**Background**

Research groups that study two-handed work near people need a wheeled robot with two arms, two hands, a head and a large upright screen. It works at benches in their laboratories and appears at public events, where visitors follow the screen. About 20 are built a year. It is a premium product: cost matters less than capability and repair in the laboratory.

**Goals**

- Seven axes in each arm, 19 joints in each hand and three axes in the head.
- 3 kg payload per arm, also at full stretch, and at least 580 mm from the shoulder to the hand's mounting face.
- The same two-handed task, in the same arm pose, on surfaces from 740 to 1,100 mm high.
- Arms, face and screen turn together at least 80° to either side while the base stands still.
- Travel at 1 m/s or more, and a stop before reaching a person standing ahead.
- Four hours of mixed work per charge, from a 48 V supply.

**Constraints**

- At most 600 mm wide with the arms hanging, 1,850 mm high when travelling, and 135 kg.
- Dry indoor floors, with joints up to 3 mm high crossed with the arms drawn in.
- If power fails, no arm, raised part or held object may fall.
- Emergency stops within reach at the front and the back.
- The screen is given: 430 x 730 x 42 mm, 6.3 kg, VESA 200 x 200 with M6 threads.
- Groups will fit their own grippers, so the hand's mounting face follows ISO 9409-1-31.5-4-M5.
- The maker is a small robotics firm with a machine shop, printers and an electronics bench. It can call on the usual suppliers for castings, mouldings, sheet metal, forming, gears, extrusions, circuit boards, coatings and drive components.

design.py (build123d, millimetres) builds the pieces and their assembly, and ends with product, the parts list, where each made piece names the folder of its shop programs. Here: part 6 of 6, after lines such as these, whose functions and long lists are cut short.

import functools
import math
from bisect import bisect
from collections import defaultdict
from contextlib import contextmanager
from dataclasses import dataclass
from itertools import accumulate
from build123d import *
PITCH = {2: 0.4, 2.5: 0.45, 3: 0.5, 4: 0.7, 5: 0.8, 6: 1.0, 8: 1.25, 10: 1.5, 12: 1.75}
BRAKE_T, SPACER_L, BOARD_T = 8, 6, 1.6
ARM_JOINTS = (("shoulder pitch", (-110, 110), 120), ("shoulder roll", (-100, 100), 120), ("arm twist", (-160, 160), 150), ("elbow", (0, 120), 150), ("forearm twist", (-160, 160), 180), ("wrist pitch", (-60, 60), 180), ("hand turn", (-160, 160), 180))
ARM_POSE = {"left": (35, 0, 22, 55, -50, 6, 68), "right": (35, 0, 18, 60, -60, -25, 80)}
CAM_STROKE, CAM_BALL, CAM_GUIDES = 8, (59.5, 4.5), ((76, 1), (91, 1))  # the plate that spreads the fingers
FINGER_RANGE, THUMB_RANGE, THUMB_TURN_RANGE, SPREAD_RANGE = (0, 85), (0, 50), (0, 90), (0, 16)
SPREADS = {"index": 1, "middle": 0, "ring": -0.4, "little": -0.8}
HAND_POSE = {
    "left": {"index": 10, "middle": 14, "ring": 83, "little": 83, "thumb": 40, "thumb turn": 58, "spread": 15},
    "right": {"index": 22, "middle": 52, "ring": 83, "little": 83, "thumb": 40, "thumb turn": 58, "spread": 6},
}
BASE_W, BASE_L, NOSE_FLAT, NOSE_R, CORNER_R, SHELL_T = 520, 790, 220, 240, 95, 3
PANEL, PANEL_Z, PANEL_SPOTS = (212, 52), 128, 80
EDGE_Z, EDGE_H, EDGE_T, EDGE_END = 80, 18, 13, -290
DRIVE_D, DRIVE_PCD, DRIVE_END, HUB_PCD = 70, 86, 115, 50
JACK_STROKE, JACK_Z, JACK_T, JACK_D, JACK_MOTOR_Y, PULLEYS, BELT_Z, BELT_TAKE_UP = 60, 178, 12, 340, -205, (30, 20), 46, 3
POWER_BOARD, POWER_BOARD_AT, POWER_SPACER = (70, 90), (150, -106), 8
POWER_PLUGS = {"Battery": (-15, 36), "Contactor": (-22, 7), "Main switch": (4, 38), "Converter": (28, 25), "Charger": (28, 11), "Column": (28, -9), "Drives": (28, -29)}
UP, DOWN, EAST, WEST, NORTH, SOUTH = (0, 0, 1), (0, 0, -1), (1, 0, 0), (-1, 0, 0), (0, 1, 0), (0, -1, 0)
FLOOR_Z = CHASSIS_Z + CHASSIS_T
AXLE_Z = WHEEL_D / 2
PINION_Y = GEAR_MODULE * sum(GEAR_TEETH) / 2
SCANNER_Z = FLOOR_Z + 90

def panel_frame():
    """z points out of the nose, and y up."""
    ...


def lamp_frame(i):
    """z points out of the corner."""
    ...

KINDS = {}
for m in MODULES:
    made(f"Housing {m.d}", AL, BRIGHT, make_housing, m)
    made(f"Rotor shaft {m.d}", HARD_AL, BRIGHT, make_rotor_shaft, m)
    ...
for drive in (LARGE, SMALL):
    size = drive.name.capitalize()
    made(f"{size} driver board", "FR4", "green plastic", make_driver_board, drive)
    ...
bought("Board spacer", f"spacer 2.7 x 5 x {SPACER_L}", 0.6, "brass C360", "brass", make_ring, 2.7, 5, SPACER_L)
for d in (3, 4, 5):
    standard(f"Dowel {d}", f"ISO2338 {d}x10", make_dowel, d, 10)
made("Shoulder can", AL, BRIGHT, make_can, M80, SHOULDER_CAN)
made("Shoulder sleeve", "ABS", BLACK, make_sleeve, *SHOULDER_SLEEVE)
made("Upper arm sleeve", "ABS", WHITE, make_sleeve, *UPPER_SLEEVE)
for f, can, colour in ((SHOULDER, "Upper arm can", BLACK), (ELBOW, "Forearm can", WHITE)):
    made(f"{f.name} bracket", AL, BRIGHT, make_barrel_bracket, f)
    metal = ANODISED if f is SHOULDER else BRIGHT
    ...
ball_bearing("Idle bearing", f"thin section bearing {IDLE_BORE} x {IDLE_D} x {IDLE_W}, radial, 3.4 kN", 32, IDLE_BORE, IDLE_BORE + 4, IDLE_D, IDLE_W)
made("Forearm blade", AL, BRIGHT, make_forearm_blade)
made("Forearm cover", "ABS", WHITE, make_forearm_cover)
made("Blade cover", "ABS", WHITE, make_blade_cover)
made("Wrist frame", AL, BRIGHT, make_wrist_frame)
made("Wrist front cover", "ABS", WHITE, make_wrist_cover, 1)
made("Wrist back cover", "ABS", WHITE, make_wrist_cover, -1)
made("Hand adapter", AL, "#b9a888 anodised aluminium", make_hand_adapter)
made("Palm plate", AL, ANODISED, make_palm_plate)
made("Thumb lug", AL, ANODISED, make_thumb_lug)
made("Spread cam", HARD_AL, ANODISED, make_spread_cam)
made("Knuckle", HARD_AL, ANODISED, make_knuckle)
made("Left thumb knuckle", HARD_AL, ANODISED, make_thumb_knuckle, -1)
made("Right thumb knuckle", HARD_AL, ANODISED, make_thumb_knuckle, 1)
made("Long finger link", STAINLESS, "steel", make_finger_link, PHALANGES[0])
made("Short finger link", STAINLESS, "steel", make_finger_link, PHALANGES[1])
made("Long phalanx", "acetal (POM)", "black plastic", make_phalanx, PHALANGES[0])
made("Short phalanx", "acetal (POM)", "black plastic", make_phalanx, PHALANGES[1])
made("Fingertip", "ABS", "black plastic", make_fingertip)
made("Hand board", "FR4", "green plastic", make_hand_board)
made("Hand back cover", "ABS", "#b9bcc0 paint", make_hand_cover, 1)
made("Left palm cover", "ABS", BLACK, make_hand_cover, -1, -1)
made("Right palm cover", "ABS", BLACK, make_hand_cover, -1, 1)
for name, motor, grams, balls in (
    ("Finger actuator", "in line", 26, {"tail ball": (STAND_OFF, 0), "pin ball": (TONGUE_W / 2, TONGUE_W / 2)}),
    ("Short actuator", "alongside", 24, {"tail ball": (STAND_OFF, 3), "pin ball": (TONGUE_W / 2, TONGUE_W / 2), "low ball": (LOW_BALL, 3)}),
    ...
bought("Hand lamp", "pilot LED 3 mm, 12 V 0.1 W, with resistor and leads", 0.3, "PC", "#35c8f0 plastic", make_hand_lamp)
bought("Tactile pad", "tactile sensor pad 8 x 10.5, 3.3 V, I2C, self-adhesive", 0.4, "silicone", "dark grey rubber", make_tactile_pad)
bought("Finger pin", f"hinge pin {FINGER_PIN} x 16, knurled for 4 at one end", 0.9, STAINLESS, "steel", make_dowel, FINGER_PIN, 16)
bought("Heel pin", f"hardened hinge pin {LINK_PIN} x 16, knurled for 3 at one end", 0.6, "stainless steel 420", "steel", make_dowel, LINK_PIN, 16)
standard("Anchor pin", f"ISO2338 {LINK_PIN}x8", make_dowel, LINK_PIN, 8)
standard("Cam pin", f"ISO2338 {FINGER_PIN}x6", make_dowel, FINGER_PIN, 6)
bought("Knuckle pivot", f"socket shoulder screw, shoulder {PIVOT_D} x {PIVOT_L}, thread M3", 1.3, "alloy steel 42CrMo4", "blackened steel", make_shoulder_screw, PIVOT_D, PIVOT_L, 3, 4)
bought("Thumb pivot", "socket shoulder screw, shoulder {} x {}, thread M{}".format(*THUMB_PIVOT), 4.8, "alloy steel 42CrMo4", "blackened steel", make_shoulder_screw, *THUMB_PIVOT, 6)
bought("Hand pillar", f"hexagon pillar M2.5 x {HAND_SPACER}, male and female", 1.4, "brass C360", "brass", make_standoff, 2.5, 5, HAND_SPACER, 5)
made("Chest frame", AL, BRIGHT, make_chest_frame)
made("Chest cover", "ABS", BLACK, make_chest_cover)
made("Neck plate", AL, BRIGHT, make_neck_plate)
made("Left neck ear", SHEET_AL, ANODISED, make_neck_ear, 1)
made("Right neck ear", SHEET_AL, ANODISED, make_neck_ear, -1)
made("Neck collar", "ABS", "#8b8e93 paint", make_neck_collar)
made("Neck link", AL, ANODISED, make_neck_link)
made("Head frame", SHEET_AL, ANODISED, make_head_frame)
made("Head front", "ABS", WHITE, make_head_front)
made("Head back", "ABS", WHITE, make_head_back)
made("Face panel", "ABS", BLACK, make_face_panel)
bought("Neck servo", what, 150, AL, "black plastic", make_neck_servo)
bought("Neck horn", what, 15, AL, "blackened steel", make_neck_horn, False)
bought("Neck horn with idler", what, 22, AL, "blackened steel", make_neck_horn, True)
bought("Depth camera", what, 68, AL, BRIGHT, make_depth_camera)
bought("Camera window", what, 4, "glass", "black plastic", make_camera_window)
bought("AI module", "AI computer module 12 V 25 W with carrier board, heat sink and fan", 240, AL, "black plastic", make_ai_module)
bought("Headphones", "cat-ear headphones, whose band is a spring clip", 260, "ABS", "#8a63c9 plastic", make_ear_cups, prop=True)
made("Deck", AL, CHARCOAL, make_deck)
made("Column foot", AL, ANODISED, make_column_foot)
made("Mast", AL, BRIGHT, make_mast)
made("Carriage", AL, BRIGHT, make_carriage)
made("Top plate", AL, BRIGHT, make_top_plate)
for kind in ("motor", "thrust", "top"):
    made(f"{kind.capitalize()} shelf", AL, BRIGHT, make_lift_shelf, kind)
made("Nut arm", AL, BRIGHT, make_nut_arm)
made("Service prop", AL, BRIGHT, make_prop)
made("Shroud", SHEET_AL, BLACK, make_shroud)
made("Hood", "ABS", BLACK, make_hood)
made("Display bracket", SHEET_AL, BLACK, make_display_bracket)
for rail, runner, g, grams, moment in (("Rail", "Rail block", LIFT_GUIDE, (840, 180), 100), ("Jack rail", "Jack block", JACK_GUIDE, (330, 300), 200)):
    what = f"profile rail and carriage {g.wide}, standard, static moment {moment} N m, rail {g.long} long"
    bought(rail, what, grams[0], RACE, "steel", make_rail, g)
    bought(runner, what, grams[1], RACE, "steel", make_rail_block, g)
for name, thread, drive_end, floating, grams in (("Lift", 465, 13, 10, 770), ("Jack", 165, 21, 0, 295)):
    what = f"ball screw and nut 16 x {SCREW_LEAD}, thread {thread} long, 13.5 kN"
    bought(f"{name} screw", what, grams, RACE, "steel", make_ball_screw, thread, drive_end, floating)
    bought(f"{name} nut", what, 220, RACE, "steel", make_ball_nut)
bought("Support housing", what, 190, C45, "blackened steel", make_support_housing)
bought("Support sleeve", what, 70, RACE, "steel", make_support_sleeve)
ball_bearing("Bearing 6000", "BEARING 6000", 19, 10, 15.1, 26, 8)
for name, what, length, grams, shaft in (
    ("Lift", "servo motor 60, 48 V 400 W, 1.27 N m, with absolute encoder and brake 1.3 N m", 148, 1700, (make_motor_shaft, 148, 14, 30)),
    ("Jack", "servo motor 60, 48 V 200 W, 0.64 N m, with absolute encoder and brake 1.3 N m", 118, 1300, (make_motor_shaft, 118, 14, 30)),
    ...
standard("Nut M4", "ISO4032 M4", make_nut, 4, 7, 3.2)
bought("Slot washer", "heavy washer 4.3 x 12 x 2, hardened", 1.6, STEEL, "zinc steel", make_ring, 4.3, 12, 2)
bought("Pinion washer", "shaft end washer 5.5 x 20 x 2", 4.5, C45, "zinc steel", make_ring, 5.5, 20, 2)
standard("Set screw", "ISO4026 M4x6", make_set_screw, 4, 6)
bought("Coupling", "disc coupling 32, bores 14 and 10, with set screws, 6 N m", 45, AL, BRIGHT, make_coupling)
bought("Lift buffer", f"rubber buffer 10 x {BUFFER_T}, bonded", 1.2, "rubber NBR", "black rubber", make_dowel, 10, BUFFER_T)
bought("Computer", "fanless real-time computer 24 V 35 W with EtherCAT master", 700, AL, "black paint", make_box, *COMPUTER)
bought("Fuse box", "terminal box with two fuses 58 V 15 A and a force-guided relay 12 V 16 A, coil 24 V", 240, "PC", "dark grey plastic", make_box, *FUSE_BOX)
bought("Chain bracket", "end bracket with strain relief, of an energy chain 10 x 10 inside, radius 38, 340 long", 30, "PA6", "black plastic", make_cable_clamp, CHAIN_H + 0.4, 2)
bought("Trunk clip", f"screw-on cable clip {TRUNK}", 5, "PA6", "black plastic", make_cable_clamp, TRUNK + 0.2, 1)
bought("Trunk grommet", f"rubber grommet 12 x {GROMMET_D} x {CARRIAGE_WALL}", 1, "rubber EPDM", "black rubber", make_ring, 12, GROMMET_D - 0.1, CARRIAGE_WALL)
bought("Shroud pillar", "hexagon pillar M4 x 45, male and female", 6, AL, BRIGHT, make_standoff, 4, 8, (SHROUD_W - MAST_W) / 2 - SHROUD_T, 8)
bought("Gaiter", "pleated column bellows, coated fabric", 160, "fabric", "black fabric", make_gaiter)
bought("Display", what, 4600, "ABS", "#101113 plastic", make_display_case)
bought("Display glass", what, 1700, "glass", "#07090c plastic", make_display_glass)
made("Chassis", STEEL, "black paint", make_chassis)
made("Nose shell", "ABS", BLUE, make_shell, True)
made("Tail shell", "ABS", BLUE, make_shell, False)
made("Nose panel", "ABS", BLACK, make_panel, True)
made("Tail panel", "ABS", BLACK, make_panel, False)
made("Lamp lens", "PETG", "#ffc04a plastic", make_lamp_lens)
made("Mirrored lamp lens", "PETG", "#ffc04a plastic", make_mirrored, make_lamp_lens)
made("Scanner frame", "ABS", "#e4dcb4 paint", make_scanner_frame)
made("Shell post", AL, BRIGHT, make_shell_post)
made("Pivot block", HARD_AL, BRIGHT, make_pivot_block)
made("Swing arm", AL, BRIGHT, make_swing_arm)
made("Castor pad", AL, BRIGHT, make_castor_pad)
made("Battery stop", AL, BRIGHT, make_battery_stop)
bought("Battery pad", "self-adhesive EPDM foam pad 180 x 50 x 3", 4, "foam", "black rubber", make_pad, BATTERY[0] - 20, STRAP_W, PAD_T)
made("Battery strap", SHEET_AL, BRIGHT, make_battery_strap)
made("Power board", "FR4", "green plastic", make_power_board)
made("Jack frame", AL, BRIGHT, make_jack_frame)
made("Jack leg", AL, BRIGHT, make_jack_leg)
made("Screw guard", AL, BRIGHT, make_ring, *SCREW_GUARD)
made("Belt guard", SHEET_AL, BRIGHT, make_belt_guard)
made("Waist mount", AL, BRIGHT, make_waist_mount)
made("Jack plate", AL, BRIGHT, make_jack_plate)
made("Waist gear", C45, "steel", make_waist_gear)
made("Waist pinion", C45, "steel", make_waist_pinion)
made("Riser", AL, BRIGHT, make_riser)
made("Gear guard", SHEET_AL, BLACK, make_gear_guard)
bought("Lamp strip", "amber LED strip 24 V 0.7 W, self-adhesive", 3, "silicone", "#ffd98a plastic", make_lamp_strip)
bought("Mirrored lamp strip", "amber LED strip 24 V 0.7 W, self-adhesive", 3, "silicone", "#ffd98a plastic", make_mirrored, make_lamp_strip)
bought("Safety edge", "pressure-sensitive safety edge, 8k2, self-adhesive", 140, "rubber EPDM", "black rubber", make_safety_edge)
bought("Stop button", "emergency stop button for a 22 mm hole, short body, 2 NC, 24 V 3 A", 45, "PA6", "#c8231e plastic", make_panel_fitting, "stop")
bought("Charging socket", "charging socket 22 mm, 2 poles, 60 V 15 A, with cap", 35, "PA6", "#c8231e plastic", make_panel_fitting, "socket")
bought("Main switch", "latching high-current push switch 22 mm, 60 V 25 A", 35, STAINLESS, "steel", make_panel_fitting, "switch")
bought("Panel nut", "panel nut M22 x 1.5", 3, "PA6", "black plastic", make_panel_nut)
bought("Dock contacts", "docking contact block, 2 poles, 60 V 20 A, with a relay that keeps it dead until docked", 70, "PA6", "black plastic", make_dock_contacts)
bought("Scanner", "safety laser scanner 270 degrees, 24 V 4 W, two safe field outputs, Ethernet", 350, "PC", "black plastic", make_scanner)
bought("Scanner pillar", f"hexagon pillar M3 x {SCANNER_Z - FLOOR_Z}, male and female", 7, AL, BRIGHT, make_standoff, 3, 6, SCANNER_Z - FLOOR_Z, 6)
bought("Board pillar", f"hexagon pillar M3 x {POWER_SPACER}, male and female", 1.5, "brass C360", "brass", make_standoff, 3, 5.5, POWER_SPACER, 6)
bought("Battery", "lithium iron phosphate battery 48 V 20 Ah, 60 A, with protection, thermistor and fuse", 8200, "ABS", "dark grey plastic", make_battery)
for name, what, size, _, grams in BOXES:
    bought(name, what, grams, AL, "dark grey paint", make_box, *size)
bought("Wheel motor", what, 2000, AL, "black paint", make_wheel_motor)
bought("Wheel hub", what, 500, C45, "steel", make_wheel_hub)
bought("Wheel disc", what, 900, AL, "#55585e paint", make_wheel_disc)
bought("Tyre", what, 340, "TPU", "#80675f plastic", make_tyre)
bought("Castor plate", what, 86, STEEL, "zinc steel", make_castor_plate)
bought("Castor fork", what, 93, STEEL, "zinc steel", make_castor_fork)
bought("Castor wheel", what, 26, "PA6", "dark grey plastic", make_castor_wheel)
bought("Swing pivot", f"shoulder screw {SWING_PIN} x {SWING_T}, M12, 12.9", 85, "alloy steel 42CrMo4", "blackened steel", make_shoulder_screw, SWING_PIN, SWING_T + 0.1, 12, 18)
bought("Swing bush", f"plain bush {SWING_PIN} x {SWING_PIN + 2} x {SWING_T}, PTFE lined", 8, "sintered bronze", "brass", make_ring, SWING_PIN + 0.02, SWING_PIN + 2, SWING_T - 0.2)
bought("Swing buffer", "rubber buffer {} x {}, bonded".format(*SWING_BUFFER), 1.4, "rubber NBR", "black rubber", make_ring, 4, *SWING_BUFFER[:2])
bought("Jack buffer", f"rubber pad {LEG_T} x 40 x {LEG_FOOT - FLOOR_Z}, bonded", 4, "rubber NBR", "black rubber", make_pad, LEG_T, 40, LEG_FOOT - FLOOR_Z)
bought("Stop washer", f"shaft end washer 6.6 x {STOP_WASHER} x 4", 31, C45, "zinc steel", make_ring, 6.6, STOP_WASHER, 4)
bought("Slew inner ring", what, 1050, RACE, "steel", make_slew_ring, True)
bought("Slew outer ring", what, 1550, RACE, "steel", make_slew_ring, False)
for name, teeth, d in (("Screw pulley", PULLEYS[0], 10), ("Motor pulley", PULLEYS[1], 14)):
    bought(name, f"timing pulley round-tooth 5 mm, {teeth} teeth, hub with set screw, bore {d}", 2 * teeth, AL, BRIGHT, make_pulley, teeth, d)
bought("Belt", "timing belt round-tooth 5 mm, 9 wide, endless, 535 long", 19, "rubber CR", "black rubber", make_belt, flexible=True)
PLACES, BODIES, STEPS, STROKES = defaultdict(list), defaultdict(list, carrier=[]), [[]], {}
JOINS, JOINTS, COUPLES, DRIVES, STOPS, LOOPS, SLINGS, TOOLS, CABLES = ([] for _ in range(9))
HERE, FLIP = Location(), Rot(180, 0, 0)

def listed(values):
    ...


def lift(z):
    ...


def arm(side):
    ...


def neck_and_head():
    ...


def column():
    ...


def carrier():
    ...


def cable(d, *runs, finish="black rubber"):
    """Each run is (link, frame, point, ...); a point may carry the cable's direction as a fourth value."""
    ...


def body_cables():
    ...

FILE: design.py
def carrier_cables():
    run = lambda d, *points, **more: cable(d, ("carrier", HERE, *points), **more)
    tail, red = Rot(0, 0, 180), dict(finish="red rubber")
    plug = lambda name, way, dy=0: (POWER_BOARD_AT[0] + POWER_PLUGS[name][0], POWER_BOARD_AT[1] + POWER_PLUGS[name][1] + dy, FLOOR_Z + POWER_SPACER + BOARD_T + 4, way)
    behind = lambda turn, x, depth=39: ("carrier", turn * panel_frame(), (x, 0, -depth, DOWN))
    beside = lambda i: ("carrier", tail * panel_frame(), (i * (PANEL_SPOTS + 11), 0, -33, (i, 0, 0)))
    # 48 V
    run(7, (100, 198, 146, (1, -0.6, 0)), (119, 160, 144, SOUTH), (118, 70, 140), (124, -25, 136), plug("Battery", DOWN))
    run(5, plug("Contactor", UP), (134, -60, 143), (138, 0, 134), (138, 50, 122, NORTH), **red)
    run(5, (155, 94, 124), (155, 163, 124), **red)
    run(5, (126, 192, 108, (-1, -0.6, 0)), (113, 165, 108, SOUTH), (114, 90, 112), (114, 0, 128), (115, -75, 130), plug("Contactor", DOWN, -7), **red)
    run(4, (152, 207, 100), (152, 224, 100))
    cable(4, beside(-1), ("carrier", HERE, (140, 342, 135), (176, 260, 135), (177, 100, 136), (168, -20, 134), plug("Main switch", DOWN)))
    run(5, plug("Converter", UP), (174, -40, 141), (160, 60, 145), (122, 115, 148), (85, 160, 130), (0, 165, 120), (-95, 170, 116), (-129, 184, 112, WEST))
    run(7, plug("Column", UP), (148, -140, 126), (97, -156, 118), (55, -144, 100), (22, -135, 93, WEST))
    run(7, plug("Drives", UP), (178, -168, 122, SOUTH))
    run(6, (155, -250, 130), (120, -250, 130))
    cable(6, behind(HERE, PANEL_SPOTS), ("carrier", HERE, (92, -302, 140), (137, -255, 150), (138, -175, 147), (158, -118, 146), plug("Charger", DOWN)), **red)
    cable(5, behind(HERE, 20, 20), ("carrier", HERE, (48, -335, 118), (72, -335, 120)), ("carrier", panel_frame(), (PANEL_SPOTS, -6, -39, UP)), **red)
    # Motors
    socket = lambda i: (i * (DRIVE_END + 35), 0, AXLE_Z + DRIVE_D / 2 - 3, DOWN)
    cable(6, ("carrier", HERE, (112, -168, 130, NORTH), (122, -110, 148), (146, -40, 150)), ("left swing arm", HERE, socket(1)))
    cable(6, ("carrier", HERE, (60, -176, 126, (-1, 0.3, 0)), (10, -164, 126), (-96, -150, 131), (-117, -105, 138), (-130, -40, 150)), ("right swing arm", HERE, socket(-1)))
    run(6, (185, -268, 130, SOUTH), (150, -296, 128), (55, -288, 132), (0, JACK_MOTOR_Y - 30, 150, NORTH))
    cable(6, ("carrier", HERE, (162, -168, 147, NORTH), (132, -146, 146), (60, -138, 130), (24, -100, 118), (24, -10, 98), (22, 50, 100)), ("jack", HERE, (12, PINION_Y - 30, 120, NORTH)))
    # 24 V, 12 V and data
    run(4, (-156, 158, 122, SOUTH), (-156, 100, 128), (-160, 0, 130), (-160, -77.5, 115, SOUTH))
    run(4, (-182, -122.5, 105, SOUTH), (-176, -168, 105, SOUTH))
    run(6, (-129, 174, 120, (1, -0.6, 0)), (-118, 140, 123), (-115, 0, 142), (-116, -115, 120), (-95, -155, 116), (-55, -144, 100), (-22, -132, 93, EAST))
    run(4, (-60, -186, 112, EAST), (-28, -167, 113), (28, -167, 113), (60, -186, 112, EAST))
    run(4, (-60, -180, 98, EAST), (-26, -169, 97), (-12, -150, 96, NORTH))
    run(5, (-90, -268, 110, SOUTH), (-45, -290, 122), (0, -315, 138), (0, -325, SCANNER_Z, UP))
    for i, (dz, colour) in ((i, lead) for i in (-1, 1) for lead in ((1, "red plastic"), (-1, "black plastic"))):
        lamp = lambda turn: ("carrier", turn * lamp_frame(i), (0, dz, -1, DOWN), (0, dz, -22, DOWN))
        cable(1.6, lamp(HERE), ("carrier", lift(dz), *[(150, -300, 100), (20, -280, 95)] * (i > 0), (-120 + 45 * i, -268, 100, NORTH)), finish=colour)
        cable(1.6, lamp(tail), ("carrier", lift(dz), *[(165, 340, 110), (110, 360, 108, WEST), (-110, 360, 108, WEST)] * (i < 0), (-150 - 5 * i, 315, 112), (-150 - 5 * i, 248, 112, SOUTH)), finish=colour)
    # Into the safety controller
    edge_z = EDGE_Z + EDGE_H / 2
    cable(4, behind(HERE, -PANEL_SPOTS), ("carrier", HERE, (-90, -300, 135), (-150, -200, 136), (-175, -122.5, 136, NORTH)))
    cable(4, beside(1), ("carrier", HERE, (-138, 338, 132), (-176, 250, 141), (-176, 0, 141), (-180, -77.5, 135, SOUTH)))
    run(3, (0, 1 - BASE_L / 2, edge_z, NORTH), (0, -370, edge_z, NORTH), (-42, -265, 92), (-50, -205, 128), (-100, -172, 134), (-155, -122.5, 125, NORTH))
    run(3, (0, BASE_L / 2 - 1, edge_z, SOUTH), (-20, 371, 98), (-128, 356, 104), (-166, 265, 136), (-168, 0, 135), (-170, -77.5, 125, SOUTH))
    run(4, (-12, -325, SCANNER_Z, DOWN), (-45, -288, 142), (-120, -200, 138), (-165, -122.5, 134, NORTH))
    # Out of it: each contactor's coil and mirror contact, both drives' safe torque off, and the neck's relay
    over = [(-140, -77.5, 135, NORTH), (-126, 0, 138), (-120, 115, 142), (-85, 156, 138), (0, 158, 136), (80, 158, 138)]
    run(4, *over, (120, 130, 128), (133, 94, 122, SOUTH))
    cable(4, ("carrier", lift(5), *over, (126, 174, 122, EAST)))
    run(4, (-133, -122.5, 136, SOUTH), (-97, -146, 140), (0, -162, 138), (60, -180, 137, EAST))
    run(4, (-143, -122.5, 140, SOUTH), (-97, -152, 146), (0, -158, 146), (105, -160, 152), (155, -176, 151, EAST))
    run(3, (-145, -122.5, 105, SOUTH), (-105, -161, 109), (-60, -156, 106), (-22, -142, 99, EAST))


WHEELS = carrier()
column()
arm("left")
arm("right")
neck_and_head()
body_cables()
carrier_cables()
DRIVEN = {drive["joint"] for drive in DRIVES}


def arms_at(*angles):
    """Both arms in this pose, counted from the straight one."""
    return {f"{side} {name}": angle - drawn for side, pose in ARM_POSE.items() for (name, _, _), angle, drawn in zip(ARM_JOINTS, angles, pose)}


def hands_at(bend, thumb_turn, spread):
    """The strokes that bring both hands to these angles."""
    angles = dict.fromkeys(SPREADS, bend) | {"thumb": 0.8 * bend, "thumb turn": thumb_turn}
    rods = {f"{side} {name} rod": STROKES[f"{side} {name}"](angle) for side in HAND_POSE for name, angle in angles.items()}
    return rods | {f"{side} spread": CAM_STROKE * (spread - pose["spread"]) / SPREAD_RANGE[1] for side, pose in HAND_POSE.items()}


def copies(name):
    return [at * KINDS[name][0]() for at in PLACES[name]]


def entry(name):
    """A piece's line in the parts list, with the threads of a bought one."""
    make, line = KINDS[name]
    holes = [h for h in make().features["holes"] if h["kind"] in ("tap", "male")] if "grams" in line else []
    threads = [{"male": h["kind"] == "male", "d": h["d"], "pitch": h.get("pitch") or PITCH[h["d"]], "from": listed(h["at"]), "to": listed(Vector(h["at"]) + Vector(h["along"]) * h["depth"])} for h in holes]
    return line | ({"threads": threads} if threads else {})


if __name__ == "__main__":
    assembly = Compound(children=[
        *copies("Housing 80"),  # Housing 80
        *copies("Rotor shaft 80"),  # Rotor shaft 80
        *copies("End shield 80"),  # End shield 80
        *copies("Rear cap 80"),  # Rear cap 80
        *copies("Wire tube 80"),  # Wire tube 80
        *copies("Output ring 80"),  # Output ring 80
        *copies("Output race 80"),  # Output race 80
        *copies("Output seal 80"),  # Output seal 80
        *copies("Circular spline 80"),  # Circular spline 80
        *copies("Flexspline 80"),  # Flexspline 80
        *copies("Wave generator 80"),  # Wave generator 80
        *copies("Stator 80"),  # Stator 80
        *copies("Rotor 80"),  # Rotor 80
        *copies("Housing 70"),  # Housing 70
        *copies("Rotor shaft 70"),  # Rotor shaft 70
        *copies("End shield 70"),  # End shield 70
        *copies("Rear cap 70"),  # Rear cap 70
        *copies("Wire tube 70"),  # Wire tube 70
        *copies("Output ring 70"),  # Output ring 70
        *copies("Output race 70"),  # Output race 70
        *copies("Output seal 70"),  # Output seal 70
        *copies("Circular spline 70"),  # Circular spline 70
        *copies("Flexspline 70"),  # Flexspline 70
        *copies("Wave generator 70"),  # Wave generator 70
        *copies("Stator 70"),  # Stator 70
        *copies("Rotor 70"),  # Rotor 70
        *copies("Housing 60"),  # Housing 60
        *copies("Rotor shaft 60"),  # Rotor shaft 60
        *copies("End shield 60"),  # End shield 60
        *copies("Rear cap 60"),  # Rear cap 60
        *copies("Wire tube 60"),  # Wire tube 60
        *copies("Output ring 60"),  # Output ring 60
        *copies("Output race 60"),  # Output race 60
        *copies("Output seal 60"),  # Output seal 60
        *copies("Circular spline 60"),  # Circular spline 60
        *copies("Flexspline 60"),  # Flexspline 60
        *copies("Wave generator 60"),  # Wave generator 60
        *copies("Stator 60"),  # Stator 60
        *copies("Rotor 60"),  # Rotor 60
        *copies("Housing 52"),  # Housing 52
        *copies("Rotor shaft 52"),  # Rotor shaft 52
        *copies("End shield 52"),  # End shield 52
        *copies("Rear cap 52"),  # Rear cap 52
        *copies("Wire tube 52"),  # Wire tube 52
        *copies("Output ring 52"),  # Output ring 52
        *copies("Output race 52"),  # Output race 52
        *copies("Output seal 52"),  # Output seal 52
        *copies("Circular spline 52"),  # Circular spline 52
        *copies("Flexspline 52"),  # Flexspline 52
        *copies("Wave generator 52"),  # Wave generator 52
        *copies("Stator 52"),  # Stator 52
        *copies("Rotor 52"),  # Rotor 52
        *copies("Large driver board"),  # Large driver board
        *copies("Bearing 6804 inner ring"),  # Bearing 6804 inner ring
        *copies("Bearing 6804 outer ring"),  # Bearing 6804 outer ring
        *copies("Large brake"),  # Large brake
        *copies("Large brake disc"),  # Large brake disc
        *copies("Large motor encoder"),  # Large motor encoder
        *copies("Large output encoder"),  # Large output encoder
        *copies("Large tube bush"),  # Large tube bush
        *copies("Small driver board"),  # Small driver board
        *copies("Bearing 6802 inner ring"),  # Bearing 6802 inner ring
        *copies("Bearing 6802 outer ring"),  # Bearing 6802 outer ring
        *copies("Small brake"),  # Small brake
        *copies("Small brake disc"),  # Small brake disc
        *copies("Small motor encoder"),  # Small motor encoder
        *copies("Small output encoder"),  # Small output encoder
        *copies("Small tube bush"),  # Small tube bush
        *copies("Board spacer"),  # Board spacer
        *copies("Dowel 3"),  # Dowel 3
        *copies("Dowel 4"),  # Dowel 4
        *copies("Dowel 5"),  # Dowel 5
        *copies("Shoulder can"),  # Shoulder can
        *copies("Shoulder sleeve"),  # Shoulder sleeve
        *copies("Upper arm sleeve"),  # Upper arm sleeve
        *copies("Shoulder bracket"),  # Shoulder bracket
        *copies("Shoulder driven cheek"),  # Shoulder driven cheek
        *copies("Shoulder idle cheek"),  # Shoulder idle cheek
        *copies("Shoulder yoke"),  # Shoulder yoke
        *copies("Upper arm can"),  # Upper arm can
        *copies("Shoulder barrel cover"),  # Shoulder barrel cover
        *copies("Shoulder fork cover"),  # Shoulder fork cover
        *copies("Elbow bracket"),  # Elbow bracket
        *copies("Elbow driven cheek"),  # Elbow driven cheek
        *copies("Elbow idle cheek"),  # Elbow idle cheek
        *copies("Elbow yoke"),  # Elbow yoke
        *copies("Forearm can"),  # Forearm can
        *copies("Elbow barrel cover"),  # Elbow barrel cover
        *copies("Elbow fork cover"),  # Elbow fork cover
        *copies("Idle bearing inner ring"),  # Idle bearing inner ring
        *copies("Idle bearing outer ring"),  # Idle bearing outer ring
        *copies("Forearm blade"),  # Forearm blade
        *copies("Forearm cover"),  # Forearm cover
        *copies("Blade cover"),  # Blade cover
        *copies("Wrist frame"),  # Wrist frame
        *copies("Wrist front cover"),  # Wrist front cover
        *copies("Wrist back cover"),  # Wrist back cover
        *copies("Hand adapter"),  # Hand adapter
        *copies("Palm plate"),  # Palm plate
        *copies("Thumb lug"),  # Thumb lug
        *copies("Spread cam"),  # Spread cam
        *copies("Knuckle"),  # Knuckle
        *copies("Left thumb knuckle"),  # Left thumb knuckle
        *copies("Right thumb knuckle"),  # Right thumb knuckle
        *copies("Long finger link"),  # Long finger link
        *copies("Short finger link"),  # Short finger link
        *copies("Long phalanx"),  # Long phalanx
        *copies("Short phalanx"),  # Short phalanx
        *copies("Fingertip"),  # Fingertip
        *copies("Hand board"),  # Hand board
        *copies("Hand back cover"),  # Hand back cover
        *copies("Left palm cover"),  # Left palm cover
        *copies("Right palm cover"),  # Right palm cover
        *copies("Finger actuator"),  # Finger actuator
        *copies("Finger actuator rod"),  # Finger actuator rod
        *copies("Finger actuator tail ball"),  # Finger actuator tail ball
        *copies("Finger actuator pin ball"),  # Finger actuator pin ball
        *copies("Short actuator"),  # Short actuator
        *copies("Short actuator rod"),  # Short actuator rod
        *copies("Short actuator tail ball"),  # Short actuator tail ball
        *copies("Short actuator pin ball"),  # Short actuator pin ball
        *copies("Short actuator low ball"),  # Short actuator low ball
        *copies("Hand lamp"),  # Hand lamp
        *copies("Tactile pad"),  # Tactile pad
        *copies("Finger pin"),  # Finger pin
        *copies("Heel pin"),  # Heel pin
        *copies("Anchor pin"),  # Anchor pin
        *copies("Cam pin"),  # Cam pin
        *copies("Knuckle pivot"),  # Knuckle pivot
        *copies("Thumb pivot"),  # Thumb pivot
        *copies("Hand pillar"),  # Hand pillar
        *copies("Chest frame"),  # Chest frame
        *copies("Chest cover"),  # Chest cover
        *copies("Neck plate"),  # Neck plate
        *copies("Left neck ear"),  # Left neck ear
        *copies("Right neck ear"),  # Right neck ear
        *copies("Neck collar"),  # Neck collar
        *copies("Neck link"),  # Neck link
        *copies("Head frame"),  # Head frame
        *copies("Head front"),  # Head front
        *copies("Head back"),  # Head back
        *copies("Face panel"),  # Face panel
        *copies("Neck servo"),  # Neck servo
        *copies("Neck horn"),  # Neck horn
        *copies("Neck horn with idler"),  # Neck horn with idler
        *copies("Depth camera"),  # Depth camera
        *copies("Camera window"),  # Camera window
        *copies("AI module"),  # AI module
        *copies("Headphones"),  # Headphones
        *copies("Deck"),  # Deck
        *copies("Column foot"),  # Column foot
        *copies("Mast"),  # Mast
        *copies("Carriage"),  # Carriage
        *copies("Top plate"),  # Top plate
        *copies("Motor shelf"),  # Motor shelf
        *copies("Thrust shelf"),  # Thrust shelf
        *copies("Top shelf"),  # Top shelf
        *copies("Nut arm"),  # Nut arm
        *copies("Service prop"),  # Service prop
        *copies("Shroud"),  # Shroud
        *copies("Hood"),  # Hood
        *copies("Display bracket"),  # Display bracket
        *copies("Rail"),  # Rail
        *copies("Rail block"),  # Rail block
        *copies("Jack rail"),  # Jack rail
        *copies("Jack block"),  # Jack block
        *copies("Lift screw"),  # Lift screw
        *copies("Lift nut"),  # Lift nut
        *copies("Jack screw"),  # Jack screw
        *copies("Jack nut"),  # Jack nut
        *copies("Support housing"),  # Support housing
        *copies("Support sleeve"),  # Support sleeve
        *copies("Bearing 6000 inner ring"),  # Bearing 6000 inner ring
        *copies("Bearing 6000 outer ring"),  # Bearing 6000 outer ring
        *copies("Lift motor"),  # Lift motor
        *copies("Lift motor shaft"),  # Lift motor shaft
        *copies("Jack motor"),  # Jack motor
        *copies("Jack motor shaft"),  # Jack motor shaft
        *copies("Waist motor"),  # Waist motor
        *copies("Waist motor shaft"),  # Waist motor shaft
        *copies("Nut M4"),  # Nut M4
        *copies("Slot washer"),  # Slot washer
        *copies("Pinion washer"),  # Pinion washer
        *copies("Set screw"),  # Set screw
        *copies("Coupling"),  # Coupling
        *copies("Lift buffer"),  # Lift buffer
        *copies("Computer"),  # Computer
        *copies("Fuse box"),  # Fuse box
        *copies("Chain bracket"),  # Chain bracket
        *copies("Trunk clip"),  # Trunk clip
        *copies("Trunk grommet"),  # Trunk grommet
        *copies("Shroud pillar"),  # Shroud pillar
        *copies("Gaiter"),  # Gaiter
        *copies("Display"),  # Display
        *copies("Display glass"),  # Display glass
        *copies("Chassis"),  # Chassis
        *copies("Nose shell"),  # Nose shell
        *copies("Tail shell"),  # Tail shell
        *copies("Nose panel"),  # Nose panel
        *copies("Tail panel"),  # Tail panel
        *copies("Lamp lens"),  # Lamp lens
        *copies("Mirrored lamp lens"),  # Mirrored lamp lens
        *copies("Scanner frame"),  # Scanner frame
        *copies("Shell post"),  # Shell post
        *copies("Pivot block"),  # Pivot block
        *copies("Swing arm"),  # Swing arm
        *copies("Castor pad"),  # Castor pad
        *copies("Battery stop"),  # Battery stop
        *copies("Battery pad"),  # Battery pad
        *copies("Battery strap"),  # Battery strap
        *copies("Power board"),  # Power board
        *copies("Jack frame"),  # Jack frame
        *copies("Jack leg"),  # Jack leg
        *copies("Screw guard"),  # Screw guard
        *copies("Belt guard"),  # Belt guard
        *copies("Waist mount"),  # Waist mount
        *copies("Jack plate"),  # Jack plate
        *copies("Waist gear"),  # Waist gear
        *copies("Waist pinion"),  # Waist pinion
        *copies("Riser"),  # Riser
        *copies("Gear guard"),  # Gear guard
        *copies("Lamp strip"),  # Lamp strip
        *copies("Mirrored lamp strip"),  # Mirrored lamp strip
        *copies("Safety edge"),  # Safety edge
        *copies("Stop button"),  # Stop button
        *copies("Charging socket"),  # Charging socket
        *copies("Main switch"),  # Main switch
        *copies("Panel nut"),  # Panel nut
        *copies("Dock contacts"),  # Dock contacts
        *copies("Scanner"),  # Scanner
        *copies("Scanner pillar"),  # Scanner pillar
        *copies("Board pillar"),  # Board pillar
        *copies("Battery"),  # Battery
        *copies("Navigation computer"),  # Navigation computer
        *copies("Wheel drive"),  # Wheel drive

        *copies("Body drive"),  # Body drive
        *copies("Safety controller"),  # Safety controller
        *copies("Contactor"),  # Contactor
        *copies("Second contactor"),  # Second contactor
        *copies("Precharge unit"),  # Precharge unit
        *copies("Converter"),  # Converter
        *copies("Trunk terminal"),  # Trunk terminal
        *copies("Wheel motor"),  # Wheel motor
        *copies("Wheel hub"),  # Wheel hub
        *copies("Wheel disc"),  # Wheel disc
        *copies("Tyre"),  # Tyre
        *copies("Castor plate"),  # Castor plate
        *copies("Castor fork"),  # Castor fork
        *copies("Castor wheel"),  # Castor wheel
        *copies("Swing pivot"),  # Swing pivot
        *copies("Swing bush"),  # Swing bush
        *copies("Swing buffer"),  # Swing buffer
        *copies("Jack buffer"),  # Jack buffer
        *copies("Stop washer"),  # Stop washer
        *copies("Slew inner ring"),  # Slew inner ring
        *copies("Slew outer ring"),  # Slew outer ring
        *copies("Screw pulley"),  # Screw pulley
        *copies("Motor pulley"),  # Motor pulley
        *copies("Belt"),  # Belt
        *copies("Screw M5x16"),  # Screw M5x16
        *copies("Screw M8x20"),  # Screw M8x20
        *copies("Screw M8x40"),  # Screw M8x40
        *copies("Screw M6x20"),  # Screw M6x20
        *copies("Screw M6x12"),  # Screw M6x12
        *copies("Screw M6x8"),  # Screw M6x8
        *copies("Screw M4x6"),  # Screw M4x6
        *copies("Screw M3x6"),  # Screw M3x6
        *copies("Screw M3x8"),  # Screw M3x8
        *copies("Screw M5x25"),  # Screw M5x25
        *copies("Screw M5x20"),  # Screw M5x20
        *copies("Screw M4x16"),  # Screw M4x16
        *copies("Screw M6x16"),  # Screw M6x16
        *copies("Screw M5x12"),  # Screw M5x12
        *copies("Button screw M4x8"),  # Button screw M4x8
        *copies("Screw M4x20"),  # Screw M4x20
        *copies("Screw M5x8"),  # Screw M5x8
        *copies("Button screw M5x10"),  # Button screw M5x10
        *copies("Screw M5x70"),  # Screw M5x70
        *copies("Screw M4x12"),  # Screw M4x12
        *copies("Screw M4x10"),  # Screw M4x10
        *copies("Screw M4x30"),  # Screw M4x30
        *copies("Screw M5x10"),  # Screw M5x10
        *copies("Button screw M3x8"),  # Button screw M3x8
        *copies("Screw M3x25"),  # Screw M3x25
        *copies("Screw M2.5x20"),  # Screw M2.5x20
        *copies("Screw M2.5x25"),  # Screw M2.5x25
        *copies("Screw M2.5x35"),  # Screw M2.5x35
        *copies("Screw M3x12"),  # Screw M3x12
        *copies("Screw M3x20"),  # Screw M3x20
        *copies("Screw M2.5x30"),  # Screw M2.5x30
        *copies("Screw M3x10"),  # Screw M3x10
        *copies("Screw M2.5x6"),  # Screw M2.5x6
        *copies("Button screw M3x16"),  # Button screw M3x16
        *copies("Button screw M3x10"),  # Button screw M3x10
        *copies("Screw M3x14"),  # Screw M3x14
        *copies("Screw M2.5x10"),  # Screw M2.5x10
        *copies("Screw M2.5x5"),  # Screw M2.5x5
        *copies("Screw M2.5x8"),  # Screw M2.5x8
        *copies("Button screw M3x6"),  # Button screw M3x6
    ])

    product = {
        "name": "dual-arm mobile manipulator with screen",
        "yearly": 20,
        "pieces": {name: entry(name) for name in KINDS},
        "bodies": dict(BODIES),
        "joins": JOINS,
        "joints": JOINTS,
        "stops": STOPS,
        "couples": COUPLES,
        "loops": LOOPS,
        "slings": SLINGS,
        "rolls": {"along": [0, -1, 0], "wheels": WHEELS},
        "drives": DRIVES,
        "tools": TOOLS,
        # Rails, from the 48 V 20 Ah battery (60 A, fused) through the power board:
        #   48 V drives: behind two contactors in series; a 30 A fuse to the wheel and body drives, a 30 A fuse up the trunk, and there a 15 A fuse for each arm
        #     the controller shares out 50 A: 25 A to the five base axes and 25 A to the arms, at most 18 A to one of them
        #     between the large boards each pole has three cores of 0.5 mm2 and three contacts; each CAN branch has a 2.5 A fuse on its large board
        #   48 V logic, 15 A fuse: behind the main switch, to the converter, which gives
        #     24 V 10 A for both computers, safety controller, coils, scanner, display and lamps
        #     12 V 20 A up the trunk for the AI module (2.1 A) and, through the fuse box's relay, the three neck servos (4.4 A each at stall)
        #   12 V 5 A in each hand, from its board, for seven actuators (0.7 A each at stall, and switched off there); 12 V and 3.3 V on each driver board; 5 V by USB for the camera
        #   charging, 15 A fuse: from the socket and the dock contacts
        # Cables that twist are loose cores in a braided sleeve, drawn round
        # Wheel motors, their encoders and brakes: wheel drive, 2 x 15 A, a 6 mm hybrid cable each
        # Jack, waist and lift motors, their encoders and brakes: body drive, 3 x 15 A, a 6 mm hybrid cable each
        # Arm motors (6 A at peak in the large modules, 2.5 A in the small), thermistors and brakes: the module's own driver board, by red and blue leads;
        #   both encoder rings are read by chips on that board; it holds a released brake at half voltage, 1 W; the boards are chained on 48 V and EtherCAT from the fuse box through the wire tubes;
        # the small boards hang on the elbow board's CAN branch
        #   each CAN branch ends in 120 ohm both ways; of the small boards, only the hand turn's has its jumper closed
        # Finger actuators, tactile pads and lamp: hand board, fed by the outside cable from the shoulder roll board's CAN branch
        # Neck servos: one bus lead from the column computer; camera: USB to the AI module, whose fan is its own; scanner: Ethernet to the navigation computer
        # Both stop buttons, both safety edges and the scanner's fields: two channels each into the safety controller. The drives ramp down at 1 m/s2; then it takes
        #   their torque off and drops both contactors and the neck's relay; the brakes close by their springs, and the fingers' lead screws keep their grip
        #   It restarts only if both mirror contacts have closed: the first contactor, then the precharge relay across the second, then the second
        #   Safe speed: 1.1 m/s with the lift down and the scanner's 1.2 m field free; 0.3 m/s with the lift or jack up or an arm out; 0.15 m/s backward
        "cables": CABLES,
        "order": STEPS[0],
        "show": [
            {"move": {"roll": 400, "head pan": 25}, "seconds": 1},
            {"move": {"jack": 40, "lift": 180, "waist": 25, "head pan": 0, "head tilt": 15, **arms_at(5, 55, -5, 35, 0, -15, 90)}, "seconds": 1.3},
            {"move": hands_at(8, 10, 16), "seconds": 0.6},
            {"move": {**arms_at(5, 62, -5, 45, 0, -10, 90), **hands_at(45, 84, 3)}, "seconds": 0.5},
            {"move": {"lift": 260, "waist": -25, "head tilt": -10, "head roll": 12, **arms_at(30, 62, -5, 45, 0, -10, 90)}, "seconds": 1.1},
            {"move": dict.fromkeys(hands_at(0, 0, 0), 0), "seconds": 0.4},
            {"move": {joint["name"]: 0 for joint in JOINTS if joint["name"] in DRIVEN and "range" in joint}, "seconds": 1.3},
        ],
        "spec": {"grams": 115000, "volts": 48, "run_hours": 4, "mates": [["Display-1", "VESA 200"]]},
    }
